**Hand-over after customer visit: flush valve for a concealed cistern**

The customer builds toilet cisterns into walls and needs a dual flush drop valve: two buttons, two volumes, no power. He takes 200,000 a year.

**Fixed by the cistern (heights from the socket's floor)**
- Outlet socket: 67 mm bore. The lowest 8 mm narrow to 61 mm, with a notch 7 mm wide and 33 mm out from the axis, 35° towards the front from the right-hand hook.
- Two rocker hooks, 93 mm apart across the cistern, with lifting faces at 326 mm. Each needs an opening 25 mm wide and 40 mm high. The right hook gives the full flush. Both rise 26 to 35 mm unless stopped.
- A brace holds the valve down and upright. It grips a rail 26 mm wide at 200 mm height, its face 44.5 mm in front of the axis.
- Room round the axis: 115 mm front to back, centred; 160 mm to the left; 80 mm to the right.
- Water area 300 cm², filled to 260 mm.

**Targets**
- Full flush 5 to 7 L, at 1.8 L/s or more.
- Short flush 3 L, set by the fitter from 2.5 to 3.5 L in steps of 0.25 L at most.
- Pull at a hook 20 N at most; a palm's 30 N does no harm.
- No leak when shut.
- With the inlet stuck open at 0.2 L/s, water stays below 300 mm. Fitters must be able to lower the overflow level by 50 mm.
- Seal change and descaling by hand, without tools; the valve goes back only the right way round.
- Water of 2 to 45 °C, with lime; 200,000 flushes to EN 14055.

**Maker:** a plastics firm with moulding presses, toolroom, welding and assembly benches. Its suppliers offer springs, turned and stamped metal, extrusions, foam, rubber mouldings and standard seals.

# The design

## What the water and the buttons ask

Heights are from the socket's floor. A 6 L flush lowers 300 cm² of water by 200 mm, from 260 to 60 mm. A 3 L flush stops at 160 mm. At 2 L/s they last about 3 s and 1.5 s, so the valve must stay open after the finger has gone.

I put the seat at 30 mm, with a lip about 62 mm across. Under 230 mm of water, the column over the seat is 694 cm³. Stem and overflow tube take up about 280 cm³ of it, so the water presses with 414 cm³ × 9.81 N/L = 4.1 N. With some 0.9 N of weight, about 5 N shuts the valve. That is light, so the seal has to be soft.

The other load is a palm: 30 N at either hook, carried into a stop.

## Two flushes from one seal

| Question | Chosen | Alternative | Why it loses |
|---|---|---|---|
| Holding the full flush | hook on a float in a slowly draining bell | buoyant stem | it would float open after a short pull too |
| Ending the short flush | float beside the valve, at the water level | second timed chamber | 0.25 s of error at 2 L/s is 0.5 L, twice the allowed step |
| Overflow | through the hollow stem | separate 28 mm pipe in front or behind | 93 mm flange + 28 mm = 121 mm; the room is 115 mm |
| Service | cartridge on a fixed base | whole valve pulled from the socket | every seal change disturbs the socket's O-ring |

The full flush can live with the bell's timing, as its band is 2 L wide. A side float for it would hang beside the inlet windows, in the stream.

Rods and side float spread across the cistern's width. Front to back, the valve takes about 99 mm.

## Lifts that can't be confused

The right rod lifts a collar, which meets the overflow tube's shoulder after 3 mm. This idle travel leaves the shut stem resting on its seat alone, even when the seal sinks a little.

- **Full:** the shortest rocker stroke gives 26 − 3 = 23 mm of lift. The ring float's hook catches at 20 mm. The stem's disc stops on the guide at 28 mm.
- **Short:** the left rod lifts a sleeve, which pushes the collar up. Two lugs stop the sleeve at 16 mm, so the seal rises 13 mm at most and never reaches the full flush hook. The sleeve drops 1 mm onto the float arm's nose, leaving 12 mm of lift, or about 11 mm once the play is taken up.

The short flush also carries the right frame up 16 mm past its resting hook. A hook needs 40 mm, so this asks for 40 + 16 = 56 mm inside. The frames have only 50.6 mm, and the right one could strike its hook before the sleeve latches. Before release, both frames must reach further down, to 58 mm inside, with the left one still clear of the float arm's top.

The outlet's throat is 55 mm across, 2,380 mm². At 20 mm of lift the gap under the seal is π × 62 × 20 = 3,900 mm², so the throat governs. At 11 mm it is 2,140 mm², so the short flush runs slightly slower.

## Floats that lift and then weigh

Each float has an air pocket below and an open tray above. Under water the pocket lifts it; once the level has fallen, the water in the tray pulls it down. That saves springs.

The side float's pocket holds about 47 mL: 0.46 N × 55 mm = 25 N mm to swing the latch in. The tray's 44 mL gives 24 N mm to pull it out. The nose slopes 12° to offset friction, and should need about 1.2 N mm per newton on the tooth, or 12 N mm at 10 N.

The float clicks along a bar at 5.5 mm pitch: 5.5 mm × 300 cm² = 0.165 L a step, or about 0.15 L with the valve's own volume taken off.

## Pieces, materials and moulds

At 200,000 a year every plastic piece is injection moulded. ABS serves where shape and stiffness matter, PP where pieces flex or should be light, and acetal where they slide.

| Piece | Material | Process and what it asks |
|---|---|---|
| Seat base | ABS | two splits parting at the narrow posts; one core forms the seat lip, so no seam crosses it |
| Body | ABS | deep core, slide for the rail; roof windows let the core form axle and ledges |
| Guide | PP | two plates, side pins for the pivot eyes |
| Stem | ABS | splits form grooves and slots; long tapered core |
| Seal | EPDM | compression moulded, flash off the sealing faces |
| Ring float | PP | two plates, parted at the trunnions |
| Collar | acetal | two plates, parted under the arm's plate |
| Overflow tube | PP | splits for the ribs, a core from each end |
| Sleeve | acetal | splits, core from above, plate under the foot |
| Lift rod, 2 off | acetal | moulded flat, gated in the top bar |
| Float arm | acetal | moulded flat; teeth, hub and nose run along the pull |
| Side float | ABS | two plates, parted at the tray's rim |

Two EPDM O-rings are bought. The 58 × 5 mm ring in the socket has 4.1 mm of room, an 18% squeeze. The 26 × 2 mm ring between stem and tube has about 1.57 mm, or 21%.

## Where the palm's 30 N goes

- Frame's top bar, taken as pinned over 28.1 mm: 211 N mm / 6.0 mm³ = 35 MPa.
- Collar's arm, web alone: 471 N mm / 22.8 mm³ = 21 MPa.
- Sleeve's arm, at the web's end: 240 N mm / 27 mm³ = 9 MPa.
- Sleeve's two stop lugs: 15 N / 7.5 mm² = 2 MPa in shear.

At full lift the disc pushes the guide up against a step in the body, so the guide's snaps are not loaded.

## Putting it together, and apart

1. Stretch the seal over the stem's lip. Thread on the guide and spring in the ring float.
2. Lower the body until the guide clicks in, then fit the stem's O-ring.
3. Lower the sleeve off centre and shift its lugs under the ledges.
4. Slide the side float onto its arm, and snap the arm onto its axle.
5. Drop in the collar; its hub centres the sleeve and traps it.
6. Push on the overflow tube and turn it 40°. Snap in both rods.
7. Fit the large O-ring to the base, and turn the valve onto it by 12°.

For a new seal, only the last joint is undone. A rib in the body finds one gap in the base, so the valve seats only one way round.

## Verdict against the brief

| Target | Verdict |
|---|---|
| Socket, brace | met: 66.6 mm land in 67 mm, 60 mm spigot in 61 mm; key 6.5 mm wide and 32.8 mm out, in a notch of 7 and 33 mm; 26 mm rail reaching 222 mm, its face at 44.5 mm |
| Hooks | not met: rods 93 mm apart and openings 28.1 mm wide are right, but 50.6 mm of height is short of the 56 mm that the short flush asks |
| Room | met: 99 mm deep of 115; 144 mm left of 160, with the float at its top notch; 64 mm right of 80 |
| Full flush 5 to 7 L | to be tested; estimate 5.7 to 6.7 L |
| 1.8 L/s | to be tested; depends on pipe and pan |
| Short flush 2.5 to 3.5 L | to be tested; estimate 1.9 to 4.3 L |
| Steps of 0.25 L | met: 0.165 L |
| Pull 20 N | to be tested; estimate 10 N with friction |
| Palm of 30 N | to be tested; the sections worked above stay at 35 MPa or less |
| No leak | to be tested |
| Water below 300 mm | to be tested; the rim is at 281 mm, and 0.2 L/s over its 149 mm edge needs about 8 mm more |
| Overflow lowered 50 mm | met: cutting marks over 77 mm |
| Service by hand, one way round | one way round met: one index rib, one gap; by hand to be tested: bayonets and snaps need no tool, but their effort isn't known |
| 2 to 45 °C, lime, 200,000 flushes | to be tested |

**Weak spots**
- The rods are slender. A sideways 5 N at the top gives 5 × 140 / 12.8 = 55 MPa at the foot, close to acetal's yield, so a harder knock bends a rod for good. Hands reach in for service, so this stays open: the customer must tell us the side load, and the rods' 3.9 mm thick foot and its clips must grow to suit.
- The ring float displaces an estimated 62 g, against 92 g of stem, seal and tube. It only swings the hook; its trunnions carry the stem.
- The guide's tongues catch on a 45° flank, so that the groove strips off its core and the guide pulls out for descaling. They hold less than a square ledge would. With the valve on its base, the register stands 0.5 mm under the guide and catches it if the hook's load pulls it down.
- With a slow pan, the bell may stop draining about 3 mm above the ring float's pocket mouth, and the pocket's air is not renewed. Holding the button drains it, but users can't be expected to know that. Before release, the pocket's mouth must rise by more than those 3 mm, and the air lost be made up elsewhere in the float.

design.py (build123d, millimetres) builds the pieces and their assembly, and ends with product, the parts list, where each made piece names the folder of its shop programs. Its other words: bodies: what moves as one, the first standing still; joins: how the copies of a body hold; joints: a tree, each at 0 in the pose drawn; after: joints that move first; holds_by: the pair that keeps a setting, or hand, or load; stops: copies that meet at the end of a range; followers: pushed along until they touch; order: each copy with the way it comes from, and how far; show: about six seconds of the product at work; stands: false if it is held, hung or bolted down; mounted: what a wall, door or bench holds; comes_out: pulls right out; part_of: the larger machine; limbs: a latch, tab or flap that bends as part of its piece; yearly: how many are made in a year; spec: the ratings, loads, sizes and flows of such a product; turn: leaves its place by turning; aside: pushed off its place meanwhile. Part 1 of 2:

FILE: design.py
"""Dual flush drop valve for a concealed cistern, drawn dry and shut."""
from math import copysign, radians, tan

from build123d import *


WALL, THIN_WALL, RIB_T = 2, 1.5, 2.4
DRAFT, CORE_DRAFT = 1, 0.5  # degrees
FIT, PLAY, GUIDE_PLAY = 0.1, 0.25, 0.4  # clearances of fixed seats, running fits and guides
BARB, DETENT, CATCH = 0.4, 0.3, 0.7  # depths of the snaps

# Heights above the spigot's end
SPIGOT_RING_Z, FLANGE_Z, SEAT_Z, BODY_Z = 14, 29, 30, 56.5
SHOULDER_Z, PIVOT_Z, COLLAR_Z, RIM_Z = 143.5, 149, 182.5, 281
THROAT_Z, TRUNNION_Z, HUB_Z, SOCKET_Z, TOOTH_Z = 18, 96, 144.5, 147, 144.2
STEM_RING_Z, PIN_Z, STEM_TOP_Z = 162, 175, 181

# The stem's stroke and the lift at which its hook holds it; the sleeve's stroke and its drop onto the nose
FULL_LIFT, HOOK_LIFT, SHORT_LIFT, DROP = 28, 20, 16, 1
IDLE_LIFT = 3  # the collar rises so far before it meets the tube, so that only the seat carries the shut stem
PULL, TUBE_Z = IDLE_LIFT + FULL_LIFT, COLLAR_Z + WALL + IDLE_LIFT

# O-rings as bore and cord, each a little stretched and squeezed by about 20%
SPIGOT_RING = (58, 5)  # seals in a cistern's outlet socket of 67 mm
STEM_RING, RING_STRETCH = (26, 2), 0.8

# Seat base
BASE_TURN = -35
SPIGOT_R, LAND_R, LAND_Z, LAND_H, FLANGE_R, FLANGE_T = 30, 33.3, 8.5, 11, 46.5, 3.2
SPIGOT_KEY_R, SPIGOT_KEY_W = 32.8, 6.5
CAGE_R, CAGE_RING_T, POST_R, POST_W, POST_FLARE = 39.5, 2.5, 44.5, 16, 5
TAB_W, TAB_H, TAB_T, TAB_Y, WINDOW_W, SLOT_W, SLOT_H, SLOT_Z = 25, 10, 3, 48.7, 13, 5.5, 2.5, 6
OUTLET_R, SEAT_R, CLAW_Y, BEAD_R, BAYONET_TURN = 27.5, 31.3, 46.8, 3, 12
REGISTER_H = 2.5

# Body
SKIRT_H, CONE_H, BELL_R, BELL_H = 13.5, 18.5, 43.7, SHOULDER_Z - BODY_Z
LUG_R, LUG_X, LUG_W, LUG_H, LUG_RIB_X, LUG_RIB_W, LUGS = 48.3, 3, 10, 4, 9, 4, 4
NECK_R, NECK_STRETCH, NECK_H, NECK_SLANT, DIP_X, DIP_H, DIP_R = 30.2, 5, 36, 16, -15, 18, 20
RAIL_W, RAIL_H, RAIL_Y, RAIL_T, RAIL_STEP = 26, 166, 44.5, 2.6, 0.9
PIVOT_X, CHEEK_X, CHEEK_H, CHEEK_R, CHEEK_BLEND, STEP_X, STEP_H = -36.5, -41.8, 10.5, 5.5, 4, -35.5, 14.5
CHEEK_Y, AXLE_D, NOSE_SLOT_W, KEYWAY_L, GUSSET_X, GUSSET_SLANT = 5.3, 4, 7.5, 10.5, 8, 11.5
STOP_W, STOP_H, STOP_R, LEDGE_L, LEDGE_H, JAMB_L, INDEX_W, BUSH_H = 3, 2.5, 25.8, 6, 3.5, 3.6, 3.5, 5
SKIRT_BORE, JAMB_X = FLANGE_R - WALL, -NECK_R - FIT

# Stem and what it carries
STEM_R, FOOT_R, FOOT_H, DISC_R, SEAL_R, SEAL_T = 15, 15.5, 5, 25.5, 38.5, 3
COLLAR_R, COLLAR_H = 27.8, 16.5
TUBE_R, RIB_ROOT_R, RIB_R, RIB_PITCH, RIBS = 25.5, 25, 26.5, 5.5, 14
STEM_BORE_R, STEM_END, LIP_R, SEAL_BORE_R, SEAL_BEAD_R, SEAL_SQUEEZE = 12.1, 6, 21, 15, 16.5, 0.3
TUBE_BORE_R, SOCKET_R, COLLAR_HUB_R, SLIDE, PIN_R, PIN_W, PIN_H, TUBE_TURN = 23.7, 17.3, 19.9, 0.3, 12.4, 5, 3, 40

# Guide and full flush latch, drawn on +x and turned to the back
LATCH_TURN, GUIDE_Z, GUIDE_H, GUIDE_RING_R, DRAIN_D, DRAIN_R, DRAINS = 90, 3, 12, 22, 6, 35.5, 2
TONGUE_W, TONGUE_TURN, TONGUES = 8, 60, 3
STEM_KEY_R, STEM_TOOTH_R, TOOTH_W, TRUNNION_X, TRUNNION_L, PILLAR_W, PILLAR_H, REST_X = 17, 19, 3, 22, 2.6, 8, 34, -23
RING_R, RING_END, RING_GAP, RING_GAP_X, RING_ABOVE, RING_BELOW, RING_TRAY = 37, 14, 16.5, -7, 27, 19, 22
SWING, HOOK_DROP, HOOK_W, HOOK_H = 12, 16, 5, 4
EAR_X, EAR_Y = TRUNNION_X + 7, RING_GAP + RIB_T
PILLAR_Y = EAR_Y + GUIDE_PLAY

# Sleeve and rods
SLEEVE_R, SLEEVE_H, KEY_X, WEB_X, WEB_H, PLATE_T = 23, COLLAR_Z - SHOULDER_Z, 30.5, -38.5, 13.5, 3
ROD_X, ROD_W, ROD_L, FRAME_W, FRAME_H, FRAME_BAR = 46.5, 5.4, 147, 34.5, 57, 3.2
SPOOL_R, SPOOL_T, CLIP_L, CLIP_H = 4.1, 2.6, 11, 6
TOOTH_X, TOOTH_R, ROD_T, CLIP_W, COLLAR_ARM_W, SLEEVE_ARM_W = -28, 3, 3.9, 8, 22, 18

# Float arm, from its pivot; the bar's sizes hold for the bar upright
TILT = 26.5
BAR_FRONT, BAR_BACK, BAR_FOOT, BAR_TOP, BAR_TOP_R, TRACK_X, TRACK_TOP = -34, -23, -34, 111.5, 8.5, -29, 95
BRANCH_LOW, BRANCH_HIGH, BRANCH_R, KNEE, NOSE_R, NOSE_BACK = -4, 16.5, 17, (-8, 5.5), 15, 5
NOTCH_TOP, NOTCH_PITCH, NOTCH_W, NOTCH_DEPTH, NOTCHES = 106.5, 5.5, 5, 2.3, 19
ARM_T, RIM_W, TRACK_W, NOSE_FRONT, NOSE_TIP_R, HUB_R, HUB_RISE, WING_L, WING_Z = 4, 6, 10, 34, 13.4, 3.7, 0.3, 6, 12

# Side float
BOX_L, BOX_H, BOX_CORNER, CHANNEL_L, CHANNEL_H, FINGER_L, FINGER_T, CLICKS_UP = 41, 54, 3, 10, 22, 16, 1.8, 5
BOX_W, TRAY_H, FINGER_W, FINGER_TIP_T, FINGER_BITE, CLICKS_DOWN = 50, 25, TRACK_W, 1.3, 1.3, 11
BOX_X = -PLAY - BOX_L / 2
FLOAT_SETTING = NOTCH_TOP - CLICKS_UP * NOTCH_PITCH - FINGER_L

STANDING = (Align.CENTER, Align.CENTER, Align.MIN)


def lean(height, angle=DRAFT):
    """How far a drafted wall leans over this height."""
    return height * tan(radians(angle))


BELL_TOP_R = BELL_R - lean(BELL_H - CONE_H)


def outline(*points, plane=Plane.XZ):
    """A closed sketch through the points; a third number is that corner's radius."""
    with BuildSketch(plane) as sketch:
        Polygon(*[point[:2] for point in points])
        for u, v, radius in [point for point in points if len(point) == 3]:
            fillet(sketch.vertices().sort_by_distance((u, v))[0], radius)
    return sketch.sketch


def mirrored(*points):
    """The points of a right half, followed by those of the left."""
    return [*points, *[(-u, v) for u, v in reversed(points)]]


def turned(*points, mode=Mode.ADD):
    """Revolves an outline of (radius, height) about Z."""
    revolve(outline(*points), Axis.Z, mode=mode)


def o_ring_groove(bore, cord, z):
    """Cuts a groove with flared flanks, centred on z, on which the ring is stretched."""
    root, half, wider, corner = (bore + RING_STRETCH) / 2, 0.65 * cord, lean(4, 5), 0.2 * cord
    turned((root, z - half, corner), (root + 4, z - half - wider), (root + 4, z + half + wider), (root, z + half, corner),
           mode=Mode.SUBTRACT)


def drafted(sketch, height, angle=DRAFT, both=False, mode=Mode.ADD):
    """Extrudes a sketch with its sides leaning inward."""
    plane = Plane(sketch.face())
    with BuildPart() as prism:
        extrude(sketch, height)
        draft(prism.faces().filter_by(plane, reverse=True), plane, angle * copysign(1, height))
        if both:
            mirror(about=plane)
    add(prism.part, mode=mode)


def pad(at, length, width, height, corner=0, mode=Mode.ADD):
    """A drafted block that stands on the point, or hangs from it if its height is negative."""
    with BuildSketch(Plane(at)) as foot:
        Rectangle(length, width)
        if corner:
            fillet(foot.vertices(), corner)
    drafted(foot.sketch, height, CORE_DRAFT, mode=mode)


def flange(inner, outer, low, high):
    """A flat ring whose faces are drafted away from the XZ plane, where its mould parts."""
    with BuildPart() as ring:
        drafted(outline(*mirrored((2 * outer, low), (2 * outer, high))), outer + 1, CORE_DRAFT, both=True)
        turned((inner, low - 1), (outer, low - 1), (outer, high + 1), (inner, high + 1), mode=Mode.INTERSECT)
    add(ring.part)


def clip(plane):
    """Two barbed jaws with rounded roots, which take a rod's foot from the plane's +x side."""
    seat, side, mouth, end = ROD_W / 2 + FIT, ROD_T / 2 + FIT, ROD_T / 2 - DETENT, CLIP_L / 2 + 1
    with BuildSketch(plane) as jaws:
        SlotOverall(CLIP_L, CLIP_W)
    drafted(jaws.sketch, CLIP_H, CORE_DRAFT)
    with BuildSketch(plane.offset(CLIP_H)) as gap:
        Polygon((-seat, 0), (-seat, side), (seat, side), (seat, mouth), (seat + 1, mouth), (end, side + 1), (end, 0))
        with Locations((-seat, side - 2 * DETENT)):
            Circle(2 * DETENT)
        mirror(about=Plane.XZ)
    drafted(gap.sketch, -CLIP_H, CORE_DRAFT, mode=Mode.SUBTRACT)


def cage_room(mode=Mode.SUBTRACT):
    """The room inside the base's posts and ring, and between its tabs."""
    floor, half = FLANGE_Z - FLANGE_T / 2, WINDOW_W / 2
    bore = CAGE_R + lean(BODY_Z - floor, CORE_DRAFT)
    turned((0, floor), (CAGE_R, floor), (bore, BODY_Z - 1), (bore + 1, BODY_Z), (0, BODY_Z), mode=mode)
    # Over each window hangs a bayonet claw, closed at one end and notched for the body's bead
    with BuildPart(mode=Mode.PRIVATE) as claw:
        pad(((half - TAB_W / 2) / 2 - PLAY, -TAB_Y, BODY_Z), half + TAB_W / 2, 2 * (TAB_Y - CLAW_Y), TAB_H)
        with Locations((0, BEAD_R - CLAW_Y - BARB - FIT, BODY_Z)):
            Cone(BEAD_R, BEAD_R + FIT, TAB_H, align=STANDING, mode=Mode.SUBTRACT)
    with BuildPart() as room:
        pad((0, 0, BODY_Z + TAB_H), 2 * TAB_Y, 2 * TAB_Y, -TAB_H)
        with PolarLocations(0, 2):
            add(claw.part, mode=Mode.SUBTRACT)
    add(room.part, mode=mode)


def make_seat_base():
    foot, ring, post, tab = FLANGE_Z - 1, BODY_Z - CAGE_RING_T, POST_W / 2, TAB_W / 2
    flare, ridge, land_top, under = ring - POST_FLARE, FLANGE_R - 0.8, LAND_Z + LAND_H, FLANGE_Z - FLANGE_T
    with BuildPart() as base:
        # Wide post: a channel that flares under its tab
        with BuildSketch(Plane.XZ.offset(CAGE_R - 3)) as channel:
            Polygon(*mirrored((post, foot), (post, flare), (tab - 0.5, ring + 0.5)))
        drafted(channel.sketch, POST_R - CAGE_R + 3)
        with BuildSketch(Plane.XZ.offset(FLANGE_R)) as hollow:
            Polygon(*mirrored((post - WALL, foot - 1), (post - WALL, flare + 1), (tab - WALL, ring + WALL)))
        drafted(hollow.sketch, CAGE_R + RIB_T - FLANGE_R, mode=Mode.SUBTRACT)
        # Tab on its shelf, with a rib at each edge
        drafted(outline(*mirrored((tab, ring), (tab, BODY_Z + TAB_H)), plane=Plane.XZ.offset(CAGE_R)), TAB_Y + TAB_T - CAGE_R)
        with Locations((0, -TAB_Y - RIB_T, BODY_Z - 0.5)):
            Box(TAB_W - 2 * WALL, WALL, 2 * TAB_H, align=(Align.CENTER, Align.MAX, Align.MIN), mode=Mode.SUBTRACT)
        # Flat posts with a ridge down the middle of each face
        with BuildSketch(Plane.XY.offset(foot)) as posts:
            Polygon((CAGE_R - 1, 0), (CAGE_R - 1, RIB_T / 2), (POST_R - RIB_T, RIB_T / 2), (POST_R - RIB_T + 2 * FIT, post),
                    (POST_R - 2 * FIT, post), (POST_R, RIB_T / 2), (ridge - FIT, RIB_T / 2), (ridge, 0))
            mirror(about=Plane.YZ)
        extrude(posts.sketch, ring - foot + 1, dir=(0, 0, 1))
        mirror(about=Plane.XZ)
        # Ring that carries the body
        turned((CAGE_R - 1, ring - 0.6), (FLANGE_R, ring - FIT), (FLANGE_R, BODY_Z), (CAGE_R - 1, BODY_Z))
        cage_room()
        # Each tab has a window under its claw, and a small slot
        for side in (1, -1):
            for width, low, high in ((WINDOW_W, -FIT, LUG_H + 0.3), (SLOT_W, SLOT_Z, SLOT_Z + SLOT_H)):
                with BuildSketch(Plane.XZ.offset(side * (TAB_Y + TAB_T))) as window, Locations((0, BODY_Z + low)):
                    Rectangle(width, high - low, align=(Align.CENTER, Align.MIN))
                drafted(window.sketch, side * (FLANGE_R + FIT - TAB_Y - TAB_T), mode=Mode.SUBTRACT)
        # A chamfered register centres the skirt; the body sits down only where its index rib finds the one gap
        with BuildPart():
            outer, top = SKIRT_BORE - PLAY, BODY_Z + REGISTER_H
            turned((outer - WALL - FIT, BODY_Z), (outer, BODY_Z), (outer - FIT, top - 1), (outer - 1, top), (outer - WALL, top))
            with PolarLocations(outer, 1, LATCH_TURN - BASE_TURN + BAYONET_TURN / 2):
                Box(4 * WALL, INDEX_W + outer * radians(BAYONET_TURN), 4 * BODY_Z, mode=Mode.SUBTRACT)
        # Spigot with its O-ring lands
        turned((OUTLET_R + lean(THROAT_Z), 0), (SPIGOT_R - 0.5, 0), (SPIGOT_R, 0.5), (SPIGOT_R, LAND_Z, 0.8),
               (LAND_R, LAND_Z + 1), (LAND_R, land_top), (SEAT_R + 1, land_top + 1, 1), (SEAT_R + 1, under - 0.3, 0.8),
               (SEAT_R + 4, under + 0.6), (SEAT_R + 4, FLANGE_Z - 0.6), (SEAT_R + 1.5, FLANGE_Z - 0.6),
               (SEAT_R + 0.4, SEAT_Z, 0.5), (SEAT_R - 0.9, SEAT_Z, 0.6), (SEAT_R - 1.1, THROAT_Z + 4, 4), (OUTLET_R, THROAT_Z))
        flange(SEAT_R, FLANGE_R, under, FLANGE_Z)
        o_ring_groove(*SPIGOT_RING, SPIGOT_RING_Z)
        # Key that sets the valve's direction in the socket
        with BuildSketch(Plane.XZ) as key, Locations((SPIGOT_R - 1, 0)):
            Rectangle(SPIGOT_KEY_R - SPIGOT_R + 1, LAND_Z + THIN_WALL, align=Align.MIN)
        drafted(key.sketch, SPIGOT_KEY_W / 2, both=True)
        pad((OUTLET_R, 0, 0), 2 * (SPIGOT_KEY_R - WALL - OUTLET_R), SPIGOT_KEY_W - 2 * WALL, LAND_Z, mode=Mode.SUBTRACT)
    return base.part


def bell_room(mode=Mode.SUBTRACT):
    """The inside of skirt and bell."""
    step, roof, top, groove = GUIDE_H + FIT, BELL_H - WALL, BELL_TOP_R - WALL, SKIRT_BORE + CATCH - FIT
    with BuildPart() as room:
        # The guide's tongues click into a groove of the skirt and hold it up to a step
        turned((0, 0), (SKIRT_BORE, 0), (SKIRT_BORE - lean(GUIDE_Z), GUIDE_Z - CATCH - FIT), (groove, GUIDE_Z - FIT),
               (groove, GUIDE_Z + 1), (SKIRT_BORE - lean(2 * GUIDE_Z), 2 * GUIDE_Z), (SKIRT_BORE - lean(step), step),
               (SKIRT_BORE - THIN_WALL, step), (BELL_R - WALL, CONE_H), (top, roof, 0.8), (0, roof))
        # Index rib, which keys the guide and finds the gap in the base's register
        with BuildSketch(Plane.XY.offset(CONE_H)) as index, PolarLocations(BELL_R - WALL + FIT, 1, LATCH_TURN):
            Rectangle(3 * WALL, INDEX_W, align=(Align.MIN, Align.CENTER))
        drafted(index.sketch, -CONE_H, mode=Mode.SUBTRACT)
    add(room.part, mode=mode)
    # Windows under the axle and the two stop ledges vent the bell
    pad((PIVOT_X, 0, roof), AXLE_D + THIN_WALL, 2 * CHEEK_Y + 1, PIVOT_Z - BODY_Z - roof, mode=mode)
    for side in (1, -1):
        pad((0, side * STOP_R, roof), STOP_W + WALL, 2 * (STOP_R - SLEEVE_R), WALL + STOP_H + SHORT_LIFT, mode=mode)


def neck():
    """What stands on the body's shoulder: pivot cheeks, neck and keyway."""
    root, cheek, inner = BELL_H - WALL, CHEEK_Y + RIB_T / 2, NECK_R - WALL
    with BuildPart() as top:
        pad(((CHEEK_X - inner) / 2, cheek, root), -CHEEK_X - inner, RIB_T, CHEEK_H + WALL)
        fillet(top.edges().group_by(Axis.Z)[-1].sort_by(Axis.X)[0], CHEEK_R)
        pad(((STEP_X - inner) / 2, cheek, root), -STEP_X - inner, RIB_T, STEP_H + WALL)
        mirror(about=Plane.XZ)
        with BuildSketch(Plane((NECK_STRETCH / 2, 0, root))) as outside:
            SlotCenterToCenter(NECK_STRETCH, 2 * NECK_R)
        drafted(outside.sketch, NECK_H, CORE_DRAFT)
        for side in (1, -1):
            fillet(top.edges().sort_by_distance((-NECK_R, side * (cheek + RIB_T), BELL_H + CHEEK_H / 2))[0], CHEEK_BLEND)
        with BuildSketch(Plane((NECK_STRETCH / 2, 0, root + NECK_H))) as inside:
            SlotCenterToCenter(NECK_STRETCH, 2 * inner)
        drafted(inside.sketch, -NECK_H, CORE_DRAFT, mode=Mode.SUBTRACT)
        # The keyway's two ribs also back the sleeve's barrel against the nose's sideways thrust
        for side in (1, -1):
            pad((SLEEVE_R + GUIDE_PLAY + KEYWAY_L / 2, side * (RIB_T + GUIDE_PLAY), root), KEYWAY_L, RIB_T, NECK_H)
        # Slot for the latch nose, between two jambs that stop the arm upright
        pad((JAMB_X + JAMB_L / 2, 0, root), JAMB_L, NOSE_SLOT_W + 2 * RIB_T, NECK_H)
        pad((-NECK_R, 0, BELL_H + NECK_H), NECK_R / 2, NOSE_SLOT_W, -NECK_H, mode=Mode.SUBTRACT)
        # The rim rises to both sides from a dip
        with BuildSketch(Plane.XZ) as dip:
            with Locations((DIP_X, BELL_H + DIP_H)):
                Polygon((0, 0), *mirrored((2 * BELL_R, lean(2 * BELL_R, NECK_SLANT))))
            fillet(dip.vertices().sort_by(Axis.Y)[0], DIP_R)
        extrude(dip.sketch, BELL_R, both=True, mode=Mode.SUBTRACT)
    add(top.part)


def make_body():
    bore, bush, edge, back, gap = STEM_R + GUIDE_PLAY, BELL_H - BUSH_H, RAIL_W / 2, BELL_TOP_R - 1.8, BELL_TOP_R - NECK_R
    with BuildPart() as body:
        # Rail for the cistern's brace: the bell's wall runs on upward between two stepped flanges
        with BuildSketch(Plane.XY.offset(SKIRT_H - 1)) as rail:
            Circle(BELL_TOP_R + RAIL_STEP)
            Rectangle(RAIL_W - 4 * RAIL_T, 2 * RAIL_Y, mode=Mode.SUBTRACT)
            Circle(BELL_TOP_R)
            Polygon((edge - RAIL_T, -RAIL_Y), (RAIL_W, -RAIL_Y), (edge - RAIL_T - 1, -NECK_R))
            mirror(about=Plane.YZ)
            Polygon(*mirrored((edge, -RAIL_Y), (edge + lean(RAIL_Y), 0)), mode=Mode.INTERSECT)
            fillet(rail.vertices().group_by(Axis.Y)[0], 0.8)
        extrude(amount=RAIL_H - SKIRT_H + 1)
        Cone(back - lean(RAIL_H, CORE_DRAFT), back, RAIL_H, align=STANDING, mode=Mode.SUBTRACT)
        with BuildSketch(Plane.XZ) as bell:
            Polygon((0, 0), (FLANGE_R, 0), (FLANGE_R - lean(SKIRT_H), SKIRT_H), (BELL_R, CONE_H), (BELL_TOP_R, BELL_H), (0, BELL_H))
            fillet(bell.vertices().sort_by_distance((BELL_TOP_R, BELL_H))[0], WALL)
        revolve(axis=Axis.Z)
        neck()
        # Two gussets tie the rail to the neck
        with BuildPart():
            for side in (1, -1):
                pad((side * GUSSET_X, THIN_WALL - NECK_R - gap / 2, BELL_H - 1), RAIL_T, gap, RAIL_H - BELL_H)
            split(bisect_by=Plane((0, WALL - NECK_R, BELL_H + DIP_H), z_dir=(0, -1, -lean(1, GUSSET_SLANT))))
        # Four L-shaped bayonet lugs; two of them turn under the base's claws
        with BuildPart(mode=Mode.PRIVATE) as lug:
            pad((LUG_X, THIN_WALL - LUG_R, 0), LUG_W, 2 * THIN_WALL, LUG_H)
            pad((LUG_RIB_X, 1 - FLANGE_R, 0), LUG_RIB_W, 2 * WALL, TAB_H - 0.5)
        with PolarLocations(0, LUGS, BASE_TURN):
            add(lug.part)
        # A bead over each of those two clicks into its claw
        with PolarLocations(CLAW_Y + BARB - BEAD_R, 2, BASE_TURN + 90):
            Cone(BEAD_R + FIT, BEAD_R, SLOT_Z, align=STANDING)
        bell_room()
        # Axle, ledges that stop the sleeve, and the stem's upper bush
        with Locations((PIVOT_X, 0, PIVOT_Z - BODY_Z)):
            Cylinder(AXLE_D / 2, 2 * CHEEK_Y + RIB_T, rotation=(90, 0, 0))
        for side in (1, -1):
            pad((0, side * (SLEEVE_R + GUIDE_PLAY + LEDGE_L / 2), BELL_H + STOP_H + SHORT_LIFT), STOP_W, LEDGE_L, LEDGE_H)
        turned((0, bush), (bore + WALL, bush), (bore + WALL + FIT, BELL_H - 1), (0, BELL_H - 1))
        turned((0, bush), (bore + 1, bush), (bore + FIT, bush + 1), (bore, BELL_H), (0, BELL_H), mode=Mode.SUBTRACT)
    return body.part


def guide_rim(z):
    """The guide's radius at this height in the skirt."""
    return SKIRT_BORE - 1.5 * FIT - lean(z)

def make_guide():
    # Floor of the float chamber: it guides and keys the stem, and its inner ring stops the full lift
    rim, bore, under = guide_rim(GUIDE_Z), STEM_R + GUIDE_PLAY, GUIDE_H - WALL
    ring, stop, pivot = GUIDE_RING_R, SEAT_Z + SEAL_T + WALL + FULL_LIFT - BODY_Z, TRUNNION_Z - BODY_Z
    with BuildPart() as guide:
        turned((rim, GUIDE_Z), (guide_rim(GUIDE_H), GUIDE_H), (bore, GUIDE_H), (bore + FIT, under), (ring - FIT, under, 1),
               (ring, stop), (ring + THIN_WALL, stop), (ring + THIN_WALL + FIT, under, 1), (rim - THIN_WALL - FIT, under, 1),
               (rim - THIN_WALL, GUIDE_Z))
        # Small holes drain the bell slowly, and so set the full flush
        with PolarLocations(DRAIN_R, DRAINS, 90):
            Hole(DRAIN_D / 2)
        # Keyways for the stem's key and the body's index rib
        pad((STEM_R, 0, 0), 2 * (STEM_TOOTH_R + 1 - STEM_R), TOOTH_W + 1, GUIDE_H, mode=Mode.SUBTRACT)
        pad((rim, 0, 0), 2 * (rim - BELL_R + WALL + FIT), INDEX_W + PLAY, GUIDE_H, mode=Mode.SUBTRACT)
        # Barbed tongues, slit free from the rim
        with BuildPart(mode=Mode.PRIVATE) as barb:
            turned((rim - 1, GUIDE_Z), (rim + CATCH, GUIDE_Z), (rim + CATCH - FIT / 2, GUIDE_Z + 0.7), (rim - 0.4, 2 * GUIDE_Z + 0.5))
            pad((rim, 0, GUIDE_Z), 2 * WALL, TONGUE_W - 1, under, mode=Mode.INTERSECT)
        with BuildPart(mode=Mode.PRIVATE) as slits:
            for side in (1, -1):
                pad((rim, side * (TONGUE_W + THIN_WALL) / 2, 0), 4 * WALL, THIN_WALL, under)
        with PolarLocations(0, TONGUES, TONGUE_TURN):
            add(barb.part)
            add(slits.part, mode=Mode.SUBTRACT)
        # Two pillars with lead-ins spring apart and take the ring float's trunnions in their eyes; a rib is its rest
        for side in (1, -1):
            pad((TRUNNION_X, side * (PILLAR_Y + THIN_WALL), GUIDE_H), PILLAR_W, 2 * THIN_WALL, PILLAR_H)
        lead_in = mirrored((PILLAR_Y, pivot + AXLE_D / 2), (EAR_Y + TRUNNION_L, GUIDE_H + PILLAR_H))
        extrude(outline(*lead_in, plane=Plane.YZ), rim, both=True, mode=Mode.SUBTRACT)
        with Locations((TRUNNION_X, 0, pivot)):
            Cylinder((AXLE_D + PLAY) / 2, 2 * rim, rotation=(90, 0, 0), mode=Mode.SUBTRACT)
        pad((REST_X, 0, GUIDE_H), PILLAR_W, WALL, pivot - RING_BELOW - GUIDE_H)
    return guide.part


def taper(z):
    """Stem top, tube socket, collar hub and sleeve bore are drafted alike: by so much at this height."""
    return lean(z - SOCKET_Z, CORE_DRAFT)


def make_stem():
    top, disc, tooth = STEM_TOP_Z - SEAT_Z, SEAL_T + WALL, TRUNNION_Z - HOOK_DROP - HOOK_LIFT - SEAT_Z
    tip, roof, floor = STEM_R - taper(STEM_TOP_Z), PIN_Z - SEAT_Z, PIN_Z - PIN_H - PLAY - SEAT_Z
    near, far = (Vector(y, x).rotate(Axis.Z, TUBE_TURN / 2).Y for x, y in ((-PIN_W / 2, PIN_R), (PIN_W / 2, STEM_R)))
    with BuildPart() as stem:
        # The seal is stretched over the lip into the groove under the disc
        turned((STEM_BORE_R + lean(top + STEM_END, CORE_DRAFT), -STEM_END), (STEM_R, -STEM_END), (FOOT_R, -WALL - 0.5, 1.5),
               (LIP_R, -THIN_WALL - FIT, 0.6), (LIP_R, -lean(LIP_R - FOOT_R, 2), 0.6), (FOOT_R, 0, 0.3),
               (FOOT_R, disc - 0.5), (FOOT_R + 3, disc - 0.5), (FOOT_R, disc + 0.3, 0.8), (STEM_R, disc + FOOT_H),
               (STEM_R, SOCKET_Z - SEAT_Z), (tip, top - 1), (tip - 0.5, top), (STEM_BORE_R, top))
        flange(STEM_R, DISC_R, SEAL_T, disc)
        # A low key steps out into a rib; the step is the full flush tooth
        extrude(outline((STEM_R - 1, disc - 1), (STEM_KEY_R, disc - 1), (STEM_KEY_R, tooth), (STEM_TOOTH_R, tooth),
                        (STEM_TOOTH_R, tooth + FULL_LIFT), (STEM_R - 1, tooth + FULL_LIFT + 8)), TOOTH_W / 2, both=True)
        # Above the O-ring, two bayonet slots take the tube's pins, which click past a bead
        o_ring_groove(*STEM_RING, STEM_RING_Z - SEAT_Z)
        bead, entry, end = roof - PLAY - DETENT, near - PLAY, far + PLAY
        with BuildPart(mode=Mode.PRIVATE) as slot:
            drafted(outline((end, floor, 0.5), (end, top + 1), (entry, top + 1), (entry, roof - PLAY), (0, bead), (-near, roof),
                            (-end - 0.8, roof, 1.5), (-end - 0.8, floor, 1.5), plane=Plane.XZ.offset(STEM_R / 2)),
                    STEM_R, -CORE_DRAFT)
        with PolarLocations(0, 2):
            add(slot.part, mode=Mode.SUBTRACT)
    return stem.part


def make_seal():
    low, high = -SEAL_SQUEEZE, SEAL_T + SEAL_SQUEEZE
    with BuildPart() as seal:
        # Its bore grips the stem, and a narrow bead round it fills the groove
        turned((SEAL_BORE_R, low), (SEAL_BEAD_R, low), (SEAL_BEAD_R + 1, 0), (SEAL_R, 0),
               (SEAL_R, SEAL_T), (SEAL_BEAD_R + 1, SEAL_T), (SEAL_BEAD_R, high), (SEAL_BORE_R, high))
        fillet(seal.edges().filter_by(GeomType.CIRCLE).group_by(SortBy.RADIUS)[-1], 0.8)
    return seal.part


def ring_plan():
    """The ring float's outline, its opening (drawn out to clear the stem as it tips) and the hollow between their walls."""
    with BuildSketch() as plan:
        Circle(RING_R)
        split(bisect_by=Plane.YZ.offset(RING_END), keep=Keep.BOTTOM)
        fillet(plan.vertices().group_by(Axis.X)[-1], 3)
    with BuildSketch() as gap:
        SlotCenterPoint((RING_END, 0), (RING_GAP_X, 0), 2 * RING_GAP)
    with BuildSketch() as hollow:
        add(plan.sketch)
        add(gap.sketch, mode=Mode.SUBTRACT)
        offset(amount=-THIN_WALL)
    return plan.sketch, gap.sketch, hollow.sketch


def make_ring_float():
    # Open ring that tips on two trunnions: its air pocket lifts it, the water left in its tray weighs it down
    height, (plan, gap, hollow) = RING_ABOVE + RING_BELOW, ring_plan()
    with BuildPart() as ring:
        with BuildSketch() as eared:
            add(plan)
            Rectangle(EAR_X, 2 * EAR_Y, align=(Align.MIN, Align.CENTER))
        drafted(eared.sketch, RING_ABOVE, CORE_DRAFT)
        drafted(eared.sketch, -RING_BELOW, CORE_DRAFT)
        drafted(Pos(Z=RING_ABOVE) * gap, -height, CORE_DRAFT, mode=Mode.SUBTRACT)
        drafted(Pos(Z=RING_ABOVE) * hollow, -RING_TRAY, CORE_DRAFT, mode=Mode.SUBTRACT)
        # The bell drains below the pocket's mouth after each full flush, which renews its air
        drafted(Pos(Z=-RING_BELOW) * hollow, height - RING_TRAY - THIN_WALL, CORE_DRAFT, mode=Mode.SUBTRACT)
        with Locations((TRUNNION_X, EAR_Y), (TRUNNION_X, -EAR_Y)):
            Cylinder(AXLE_D / 2, 2 * TRUNNION_L, rotation=(90, 0, 0))
        # The hook is a bar between the ears; the tooth bears on it inboard of the trunnions, which offsets its friction
        with Locations(Location((TRUNNION_X, 0, 0), (0, -SWING, 0))), Locations((STEM_KEY_R - TRUNNION_X, 0, -HOOK_DROP)):
            Box(HOOK_W, RING_GAP + EAR_Y, HOOK_H, align=(Align.MIN, Align.CENTER, Align.MAX))
    return ring.part


def collar_room(mode=Mode.SUBTRACT):
    """The collar's cup and bore, which slide on the overflow tube."""
    end, cup, bore = HUB_Z - COLLAR_Z, TUBE_R + SLIDE, SOCKET_R + SLIDE
    turned((0, COLLAR_H), (cup + lean(COLLAR_H, CORE_DRAFT), COLLAR_H), (cup, WALL, 0.8), (bore + taper(COLLAR_Z + WALL), WALL, 1),
           (bore + taper(HUB_Z), end), (0, end), mode=mode)


def make_collar():
    end, plate, reach, cup = HUB_Z - COLLAR_Z, CLIP_H / 2, ROD_X - SPOOL_R - GUIDE_PLAY, TUBE_R + SLIDE
    with BuildPart() as collar:
        # Full flush arm: a slanted web through a flat plate, whose fork leaves the clip's jaws free
        for height in (COLLAR_H, -COLLAR_H):
            pad((COLLAR_R, 0, plate), 2 * (reach - COLLAR_R), RIB_T, height)
        with BuildSketch(Plane.XZ):
            Polygon((cup, plate + 1), (COLLAR_R + 3, plate + 1), (reach - 0.5, -plate), (ROD_X, -plate), (ROD_X, plate),
                    (cup, COLLAR_H - WALL))
        extrude(amount=RIB_T, both=True, mode=Mode.INTERSECT)
        with BuildSketch(Plane.XY.offset(plate)):
            Polygon((COLLAR_HUB_R, -COLLAR_ARM_W / 2), (ROD_X, -SPOOL_R - WALL), (ROD_X, SPOOL_R + WALL),
                    (COLLAR_HUB_R, COLLAR_ARM_W / 2))
            with Locations((ROD_X, 0)):
                RectangleRounded(2 * (SPOOL_R + PLAY), 2 * (SPOOL_R + PLAY), 1.2, mode=Mode.SUBTRACT)
        extrude(amount=WALL)
        clip(Plane((ROD_X, 0, plate), x_dir=(1, 0, 0), z_dir=(0, 0, -1)))
        # The cup rests on the sleeve
        turned((0, end), (COLLAR_HUB_R - 0.8, end), (COLLAR_HUB_R, end + 1.5), (COLLAR_HUB_R + taper(COLLAR_Z), 0, 0.8),
               (COLLAR_R - 0.8, 0), (COLLAR_R - 0.7, 1.2, 0.5), (COLLAR_R, WALL), (COLLAR_R, plate),
               (COLLAR_R - lean(COLLAR_H), COLLAR_H), (0, COLLAR_H))
        collar_room()
        # One keyway with a flared mouth lets the collar into the sleeve only the right way round
        half = WALL / 2 + PLAY
        extrude(outline(*mirrored((half + WALL, end), (half + lean(-end, CORE_DRAFT), end + WALL), (half, -WALL))), -SLEEVE_R,
                dir=(0, -1, 0), mode=Mode.SUBTRACT)
    return collar.part


def make_overflow_tube():
    top, end, seat, pin = RIM_Z - TUBE_Z, SOCKET_Z - TUBE_Z, COLLAR_Z + COLLAR_H - TUBE_Z, PIN_Z - TUBE_Z
    first, rib = top - RIBS * RIB_PITCH, ((RIB_R, 0.3), (RIB_R, 0.9), (RIB_ROOT_R, RIB_PITCH))
    mouth, throat = STEM_R + FIT, STEM_R + FIT - taper(PIN_Z)
    with BuildPart() as tube:
        # The collar lifts it by a shoulder; under that, its socket goes over the stem and leads the O-ring in
        turned((TUBE_BORE_R - lean(top, CORE_DRAFT), WALL, 1), (throat + lean(-pin), WALL, 2), (throat, pin),
               (mouth - lean(WALL, CORE_DRAFT), end + WALL), (mouth + 0.7, end), (SOCKET_R - 0.4, end), (SOCKET_R, end + 1),
               (SOCKET_R + taper(TUBE_Z), 0, 0.8), (TUBE_R - SLIDE, lean(TUBE_R - SOCKET_R, 2), 1), (TUBE_R, seat),
               (RIB_ROOT_R, first, 0.5), *[(r, first + k * RIB_PITCH + z) for k in range(RIBS) for r, z in rib], (TUBE_BORE_R, top))
        # Two bayonet pins
        for side in (1, -1):
            pad((0, side * (PIN_R + WALL), pin), PIN_W, 2 * WALL, -PIN_H)
    return tube.part


def make_sleeve():
    bore, plate, half, root = COLLAR_HUB_R + SLIDE, SLEEVE_H - PLATE_T, SLEEVE_ARM_W / 2, CLIP_L / 2 - ROD_X
    with BuildPart() as sleeve:
        # Short flush arm: a thick, wide plate on a rimmed web, and the clip
        with BuildSketch(Plane.YZ):
            Polygon((0, plate), *mirrored((half, plate + lean(half, CORE_DRAFT)), (half, SLEEVE_H)))
        extrude(amount=-ROD_X)
        with BuildSketch() as plan:
            Polygon((root - 3.2, 0), (root - 2.7, half), (0, half), (0, 0))
            fillet(plan.vertices().sort_by_distance((root, half))[0], 4)
            mirror(about=Plane.XZ)
        extrude(amount=SLEEVE_H, mode=Mode.INTERSECT)
        clip(Plane((-ROD_X, 0, plate), x_dir=(-1, 0, 0), z_dir=(0, 0, 1)))
        with BuildSketch(Plane.XZ) as web:
            with Locations((WEB_X, SLEEVE_H - WEB_H)):
                Rectangle(-WEB_X, WEB_H - PLAY, align=Align.MIN)
            fillet(web.vertices().group_by(Axis.Y)[0], WALL)
        extrude(amount=WALL / 2, both=True)
        with BuildSketch(Plane.XZ):
            add(web.sketch_local)
            offset(amount=-THIN_WALL, mode=Mode.SUBTRACT)
        extrude(amount=RIM_W / 2, both=True)
        fillet(sleeve.edges().sort_by_distance((WEB_X, 0, plate)).filter_by(lambda edge: abs(edge.center().Y) > 1)[:2], THIN_WALL)
        # Barrel, which rests on the shoulder, and the key that runs in the neck
        Cylinder(SLEEVE_R, SLEEVE_H, align=STANDING)
        with Locations((KEY_X / 2, 0, STOP_H)):
            Box(KEY_X, RIB_T, SLEEVE_H - STOP_H - 1, align=STANDING)
        fillet(sleeve.edges().filter_by(Axis.Z).filter_by_position(Axis.X, bore, SLEEVE_R), 0.8)
        # The short flush tooth is the rounded lower end of this rib; two lugs end the short lift
        tooth = TOOTH_Z - SHOULDER_Z
        extrude(outline((TOOTH_X, tooth, TOOTH_R), (0, tooth), (0, tooth + SHORT_LIFT + 1), (TOOTH_X, tooth + SHORT_LIFT + 1)),
                TOOTH_W / 2, both=True)
        Box(STOP_W, 2 * STOP_R, STOP_H, align=STANDING)
        # Bore with a lead-in, and a rib for the collar's keyway
        turned((0, 0), (bore, 0), (bore + taper(COLLAR_Z), SLEEVE_H - 0.8), (bore + 1, SLEEVE_H), (0, SLEEVE_H), mode=Mode.SUBTRACT)
        pad((0, bore, 0), WALL + lean(2 * SLEEVE_H, CORE_DRAFT), 2 * WALL, SLEEVE_H - WALL - PLAY)
    return sleeve.part


def make_lift_rod():
    near, far = (CLIP_H + FIT) / 2, CLIP_H / 2 + SPOOL_T
    with BuildPart() as rod:
        with BuildSketch(Plane.XZ) as flat:
            Rectangle(ROD_W, ROD_L - FRAME_H + 1, align=(Align.CENTER, Align.MIN))
            with Locations((0, ROD_L - FRAME_H / 2)):
                RectangleRounded(FRAME_W, FRAME_H, 1.5)
                RectangleRounded(FRAME_W - 2 * FRAME_BAR, FRAME_H - 2 * FRAME_BAR, 0.5, mode=Mode.SUBTRACT)
            fillet(flat.vertices().group_by(Axis.Y)[1].sort_by_distance((0, 0))[:2], 1.5)
        extrude(amount=ROD_T / 2, both=True)
        fillet(rod.edges().filter_by(Axis.Y, reverse=True), 0.8)
        # Foot: a flat neck between two round collars
        with BuildPart():
            turned((0, near), (SPOOL_R, near + FIT), (SPOOL_R, far - 0.5), (SPOOL_R - 0.4, far - FIT), (0, far))
            Box(ROD_W, ROD_T, CLIP_H + SPOOL_T)
            mirror(about=Plane.XY)
    return rod.part


def on_bar(across, along):
    """A point of the upright bar, as the arm hangs."""
    return Vector(across, along).rotate(Axis.Z, TILT)


def on_nose(angle, radius=NOSE_R):
    """A point of the nose, so many degrees inward from above the pivot."""
    return Vector(0, radius).rotate(Axis.Z, -angle)


def make_float_arm():
    heel = Vector(-BELL_TOP_R - lean(WALL) - PIVOT_X, SHOULDER_Z - WALL - PIVOT_Z)
    stop, pocket = FLOAT_SETTING - CHANNEL_H - CLICKS_DOWN * NOTCH_PITCH, NOSE_TIP_R - THIN_WALL
    axle, jamb = AXLE_D / 2, JAMB_X - PIVOT_X + lean(PIVOT_Z + WING_Z - SHOULDER_Z + WALL, CORE_DRAFT)
    with BuildPart() as arm:
        with BuildSketch(mode=Mode.PRIVATE) as bar:
            Polygon((BAR_FRONT, BAR_FOOT), (BAR_BACK - 2.5, BAR_FOOT), (BAR_BACK, BAR_FOOT + 9),
                    (BAR_BACK, BAR_TOP), (BAR_FRONT, BAR_TOP))
            fillet(bar.vertices().sort_by_distance((BAR_BACK, BAR_TOP))[0], BAR_TOP_R)
            fillet(bar.vertices().group_by(Axis.X)[0], 1.5)
            with Locations(*[(BAR_FRONT, NOTCH_TOP - k * NOTCH_PITCH) for k in range(NOTCHES)]):
                Polygon((0, -NOTCH_W / 2), (NOTCH_DEPTH, 0), (0, NOTCH_W / 2), mode=Mode.SUBTRACT)
        # The toothed bar and its branch are one plate
        with BuildSketch(Plane.XZ) as plate:
            add(bar.sketch, rotation=TILT)
            with BuildLine():
                arch = RadiusArc(on_bar(BAR_BACK - 1, BRANCH_LOW), heel + (-1, 1.5), BRANCH_R)
                Polyline(arch @ 1, (heel.X - 1, -HUB_R), (-HUB_R, -HUB_R), on_nose(NOSE_FRONT - 1, pocket), on_nose(NOSE_BACK), KNEE,
                         on_bar(BAR_BACK, BRANCH_HIGH), arch @ 0)
            make_face()
            fillet(plate.vertices().sort_by_distance(on_bar(BAR_BACK, BRANCH_HIGH))[0], 4)
        extrude(amount=ARM_T / 2, both=True)
        # Rim: its heel rests on the bell; the nose's top falls 12 degrees to its tip, to offset the tooth's friction
        with BuildSketch(Plane.XZ):
            with BuildLine():
                lower = RadiusArc(on_bar(BAR_BACK, BRANCH_LOW), heel + (-1, 0.7), BRANCH_R)
                upper = RadiusArc(on_bar(BAR_BACK, BRANCH_LOW + THIN_WALL), heel + (-WALL, WALL), BRANCH_R)
                nose = RadiusArc(on_nose(NOSE_BACK), on_nose(NOSE_FRONT, NOSE_TIP_R), NOSE_R)
                Polyline(lower @ 1, heel, (heel.X, 1), (0, 0), nose @ 1)
                Polyline(upper @ 1, (heel.X - WALL, 1), (heel.X, KNEE[1]), nose @ 0)
                Line(lower @ 0, upper @ 0)
            make_face()
            Polygon((heel.X + THIN_WALL, HUB_R + 1), (THIN_WALL, HUB_R + 1), on_nose(NOSE_FRONT - 7, pocket),
                    on_nose(NOSE_BACK + 4, pocket), mode=Mode.SUBTRACT)
        extrude(amount=RIM_W / 2, both=True)
        # Track for the float
        with BuildSketch(Plane.XZ.rotated((0, -TILT, 0))), Locations((TRACK_X, BAR_FOOT)):
            Rectangle(WALL, TRACK_TOP - BAR_FOOT, align=Align.MIN)
            Rectangle(WALL + 1, stop - BAR_FOOT, align=Align.MIN)
        extrude(amount=TRACK_W / 2, both=True)
        # Two wings on the nose's back meet the neck's jambs, far from the axle, when the bar is upright
        with BuildSketch(Plane.XZ.rotated((0, -TILT, 0))) as wings, Locations((jamb, WING_Z)):
            Polygon((0, 0), (-WING_L, -WALL), (-WING_L, -WALL - THIN_WALL), (0, -RIB_T))
        drafted(wings.sketch, CHEEK_Y - PLAY, CORE_DRAFT, both=True)
        # Open hub, whose tapered finger snaps down over the axle
        with BuildSketch(Plane.XZ) as hub, Locations((0, HUB_RISE)):
            Circle(HUB_R)
        drafted(hub.sketch, CHEEK_Y - PLAY, both=True)
        with BuildSketch(Plane.XZ) as eye:
            Circle(axle + PLAY / 2)
            Polygon((-axle, 0), (-axle, -axle), (-axle - 0.7, -HUB_R), (axle + 0.3, -HUB_R), (axle - BARB, -axle), (axle - BARB, 0))
        extrude(eye.sketch, CHEEK_Y, both=True, mode=Mode.SUBTRACT)
    return arm.part


def make_side_float():
    flank, room, inset = NOTCH_W / 2 / NOTCH_DEPTH, PLAY + lean(CHANNEL_H, CORE_DRAFT), THIN_WALL + lean(TRAY_H, CORE_DRAFT)
    root, tip = flank * (NOTCH_DEPTH + FIT), flank * (NOTCH_DEPTH - FINGER_BITE)
    with BuildPart() as box:
        # Detent finger: its tooth sits in a notch of the bar, and it is bent only between notches, so it can't creep
        pad((0, 0, 0), CHANNEL_L, FINGER_W, 2 * FINGER_L)
        with BuildSketch(Plane.XZ):
            Polygon((-PLAY, 0), (-FIT, FINGER_L - root), (FINGER_BITE, FINGER_L - tip), (FINGER_BITE, FINGER_L + tip),
                    (-FIT, FINGER_L + root), (-FIT - FINGER_TIP_T, FINGER_L + root), (-PLAY - FINGER_T, 0))
        extrude(amount=FINGER_W, both=True, mode=Mode.INTERSECT)
        # Channel whose lips hook behind the track
        pad(((CHANNEL_L - 1) / 2, 0, 0), CHANNEL_L + 1, TRACK_W + 2 * (WALL + PLAY), -CHANNEL_H)
        pad((0, 0, -CHANNEL_H), 2 * (TRACK_X + WALL - BAR_FRONT + room), TRACK_W + 2 * room, CHANNEL_H, mode=Mode.SUBTRACT)
        pad((CHANNEL_L, 0, -CHANNEL_H), CHANNEL_L, ARM_T + 2 * room, CHANNEL_H, mode=Mode.SUBTRACT)
        # Box; the water left in its tray weighs it down when the level falls
        pad((BOX_X, 0, 0), BOX_L, BOX_W, -BOX_H, BOX_CORNER)
        pad((BOX_X, 0, 0), BOX_L - 2 * THIN_WALL, BOX_W - 2 * THIN_WALL, -TRAY_H, BOX_CORNER - THIN_WALL, mode=Mode.SUBTRACT)
        # Air pocket, open downward
        pad((BOX_X, 0, -BOX_H), BOX_L - 2 * inset, BOX_W - 2 * inset, BOX_H - TRAY_H - THIN_WALL, BOX_CORNER - inset,
            mode=Mode.SUBTRACT)
    return box.part


def make_o_ring(bore, cord):
    with BuildPart() as ring:
        Torus((bore + cord) / 2, cord / 2)
    return ring.part


PIVOT = (PIVOT_X, 0, PIVOT_Z)
FLOAT_PLACE = Location(PIVOT, (0, -TILT, 0)) * Location((BAR_FRONT, 0, FLOAT_SETTING))
UP, DOWN, ALONG_BAR = [0, 0, 1], [0, 0, -1], Vector(0, 0, 1).rotate(Axis.Y, -TILT)
GREY, PALE = "#b0b9b7 plastic", "#c2c6c3 plastic"

if __name__ == "__main__":
    lift_rod = make_lift_rod()
    assembly = Compound(children=[
        Location((0, 0, 0), (0, 0, BASE_TURN)) * make_seat_base(),  # Seat base-1
        Location((0, 0, SPIGOT_RING_Z)) * make_o_ring(*SPIGOT_RING),  # Spigot O-ring-1
        Location((0, 0, BODY_Z)) * make_body(),  # Body-1
        Location((0, 0, BODY_Z), (0, 0, LATCH_TURN)) * make_guide(),  # Guide-1
        Location((0, 0, SEAT_Z), (0, 0, LATCH_TURN)) * make_stem(),  # Stem-1
        Location((0, 0, SEAT_Z)) * make_seal(),  # Seal-1
        Location((0, 0, TRUNNION_Z), (0, 0, LATCH_TURN)) * make_ring_float(),  # Ring float-1
        Location((0, 0, STEM_RING_Z)) * make_o_ring(*STEM_RING),  # Stem O-ring-1
        Location((0, 0, COLLAR_Z)) * make_collar(),  # Collar-1
        Location((0, 0, TUBE_Z), (0, 0, LATCH_TURN - TUBE_TURN / 2)) * make_overflow_tube(),  # Overflow tube-1
        Location((0, 0, SHOULDER_Z)) * make_sleeve(),  # Sleeve-1
        Location((ROD_X, 0, COLLAR_Z)) * lift_rod,  # Lift rod-1
        Location((-ROD_X, 0, COLLAR_Z)) * lift_rod,  # Lift rod-2
        Location(PIVOT) * make_float_arm(),  # Float arm-1
        FLOAT_PLACE * make_side_float(),  # Side float-1
    ])

product = {
    "name": "Dual flush cistern valve",
    "yearly": 200000,
    "pieces": {
        "Seat base": {"folder": "seat_base", "material": "ABS", "finish": PALE},
        "Body": {"folder": "body", "material": "ABS", "finish": GREY},
        "Guide": {"folder": "guide", "material": "PP", "finish": GREY},
        "Stem": {"folder": "stem", "material": "ABS", "finish": GREY},
        "Seal": {"folder": "seal", "material": "rubber EPDM", "finish": "black rubber"},
        "Ring float": {"folder": "ring_float", "material": "PP", "finish": PALE},
        "Collar": {"folder": "collar", "material": "acetal (POM)", "finish": GREY},
        "Overflow tube": {"folder": "overflow_tube", "material": "PP", "finish": "#dcdfdc plastic"},
        "Sleeve": {"folder": "sleeve", "material": "acetal (POM)", "finish": GREY},
        "Lift rod": {"folder": "lift_rod", "material": "acetal (POM)", "finish": GREY},
        "Float arm": {"folder": "float_arm", "material": "acetal (POM)", "finish": "#35423b plastic"},
        "Side float": {"folder": "side_float", "material": "ABS", "finish": PALE},
        "Spigot O-ring": {"bought": "ORING %gx%g" % SPIGOT_RING, "material": "rubber EPDM"},
        "Stem O-ring": {"bought": "ORING %gx%g" % STEM_RING, "material": "rubber EPDM"},
    },
    "bodies": {
        "housing": ["Seat base-1", "Spigot O-ring-1", "Body-1", "Guide-1"],
        "stem": ["Stem-1", "Seal-1", "Stem O-ring-1", "Overflow tube-1"],
        "collar": ["Collar-1", "Lift rod-1"],
        "ring": ["Ring float-1"],
        "sleeve": ["Sleeve-1", "Lift rod-2"],
        "arm": ["Float arm-1"],
        "float": ["Side float-1"],
    },
    "joins": [
        ["Body-1", "Seat base-1", "snap"], ["Overflow tube-1", "Stem-1", "snap"],  # bayonets with snap beads
        ["Guide-1", "Body-1", "snap"], ["Lift rod-1", "Collar-1", "snap"], ["Lift rod-2", "Sleeve-1", "snap"],
        ["Ring float-1", "Guide-1", "snap"], ["Float arm-1", "Body-1", "snap"],  # captive, but free to turn
    ],
    "joints": [
        # The stem is lifted by the collar; under water a latch then holds it in place of the hand
        {"name": "lift", "type": "slide", "on": "housing", "moves": "stem", "at": [0, 0, SHOULDER_Z], "axis": UP,
         "range": [0, FULL_LIFT], "holds_by": "hand"},
        # Full flush: the right rod lifts collar and stem
        {"name": "full", "type": "slide", "on": "housing", "moves": "collar", "at": [0, 0, SHOULDER_Z + SLEEVE_H / 2], "axis": UP,
         "range": [0, PULL], "holds_by": "hand"},
        # The ring float keeps its hook under the stem's tooth until the bell has half drained: about 6 L from a cistern of 300 cm2
        {"name": "hook", "type": "hinge", "on": "housing", "moves": "ring", "at": [0, TRUNNION_X, TRUNNION_Z], "axis": [-1, 0, 0],
         "range": [0, SWING], "after": {"lift": FULL_LIFT}, "holds_by": "load"},
        # Short flush: the left rod lifts sleeve, collar and stem, too little for the hook
        # The body only keys, backs and stops the sleeve; it runs on the collar's hub
        {"name": "short", "type": "slide", "on": "housing", "moves": "sleeve", "at": [0, 0, SHOULDER_Z + SLEEVE_H / 2],
         "axis": UP, "range": [0, SHORT_LIFT], "holds_by": "hand"},
        # The side float keeps the nose under the raised sleeve's tooth until the level falls past it: about 2.7 L as set
        {"name": "latch", "type": "hinge", "on": "housing", "moves": "arm", "at": PIVOT, "axis": [0, 1, 0],
         "range": [0, TILT], "after": {"short": SHORT_LIFT}, "holds_by": "load"},
        # A notch changes the short flush by 0.15 L; past the top notch the float slides off
        {"name": "setting", "type": "slide", "on": "arm", "moves": "float", "at": FLOAT_PLACE.position, "axis": ALONG_BAR,
         "range": [-CLICKS_DOWN * NOTCH_PITCH, CLICKS_UP * NOTCH_PITCH], "comes_out": True, "holds_by": ["finger", "Float arm-1"]},
    ],
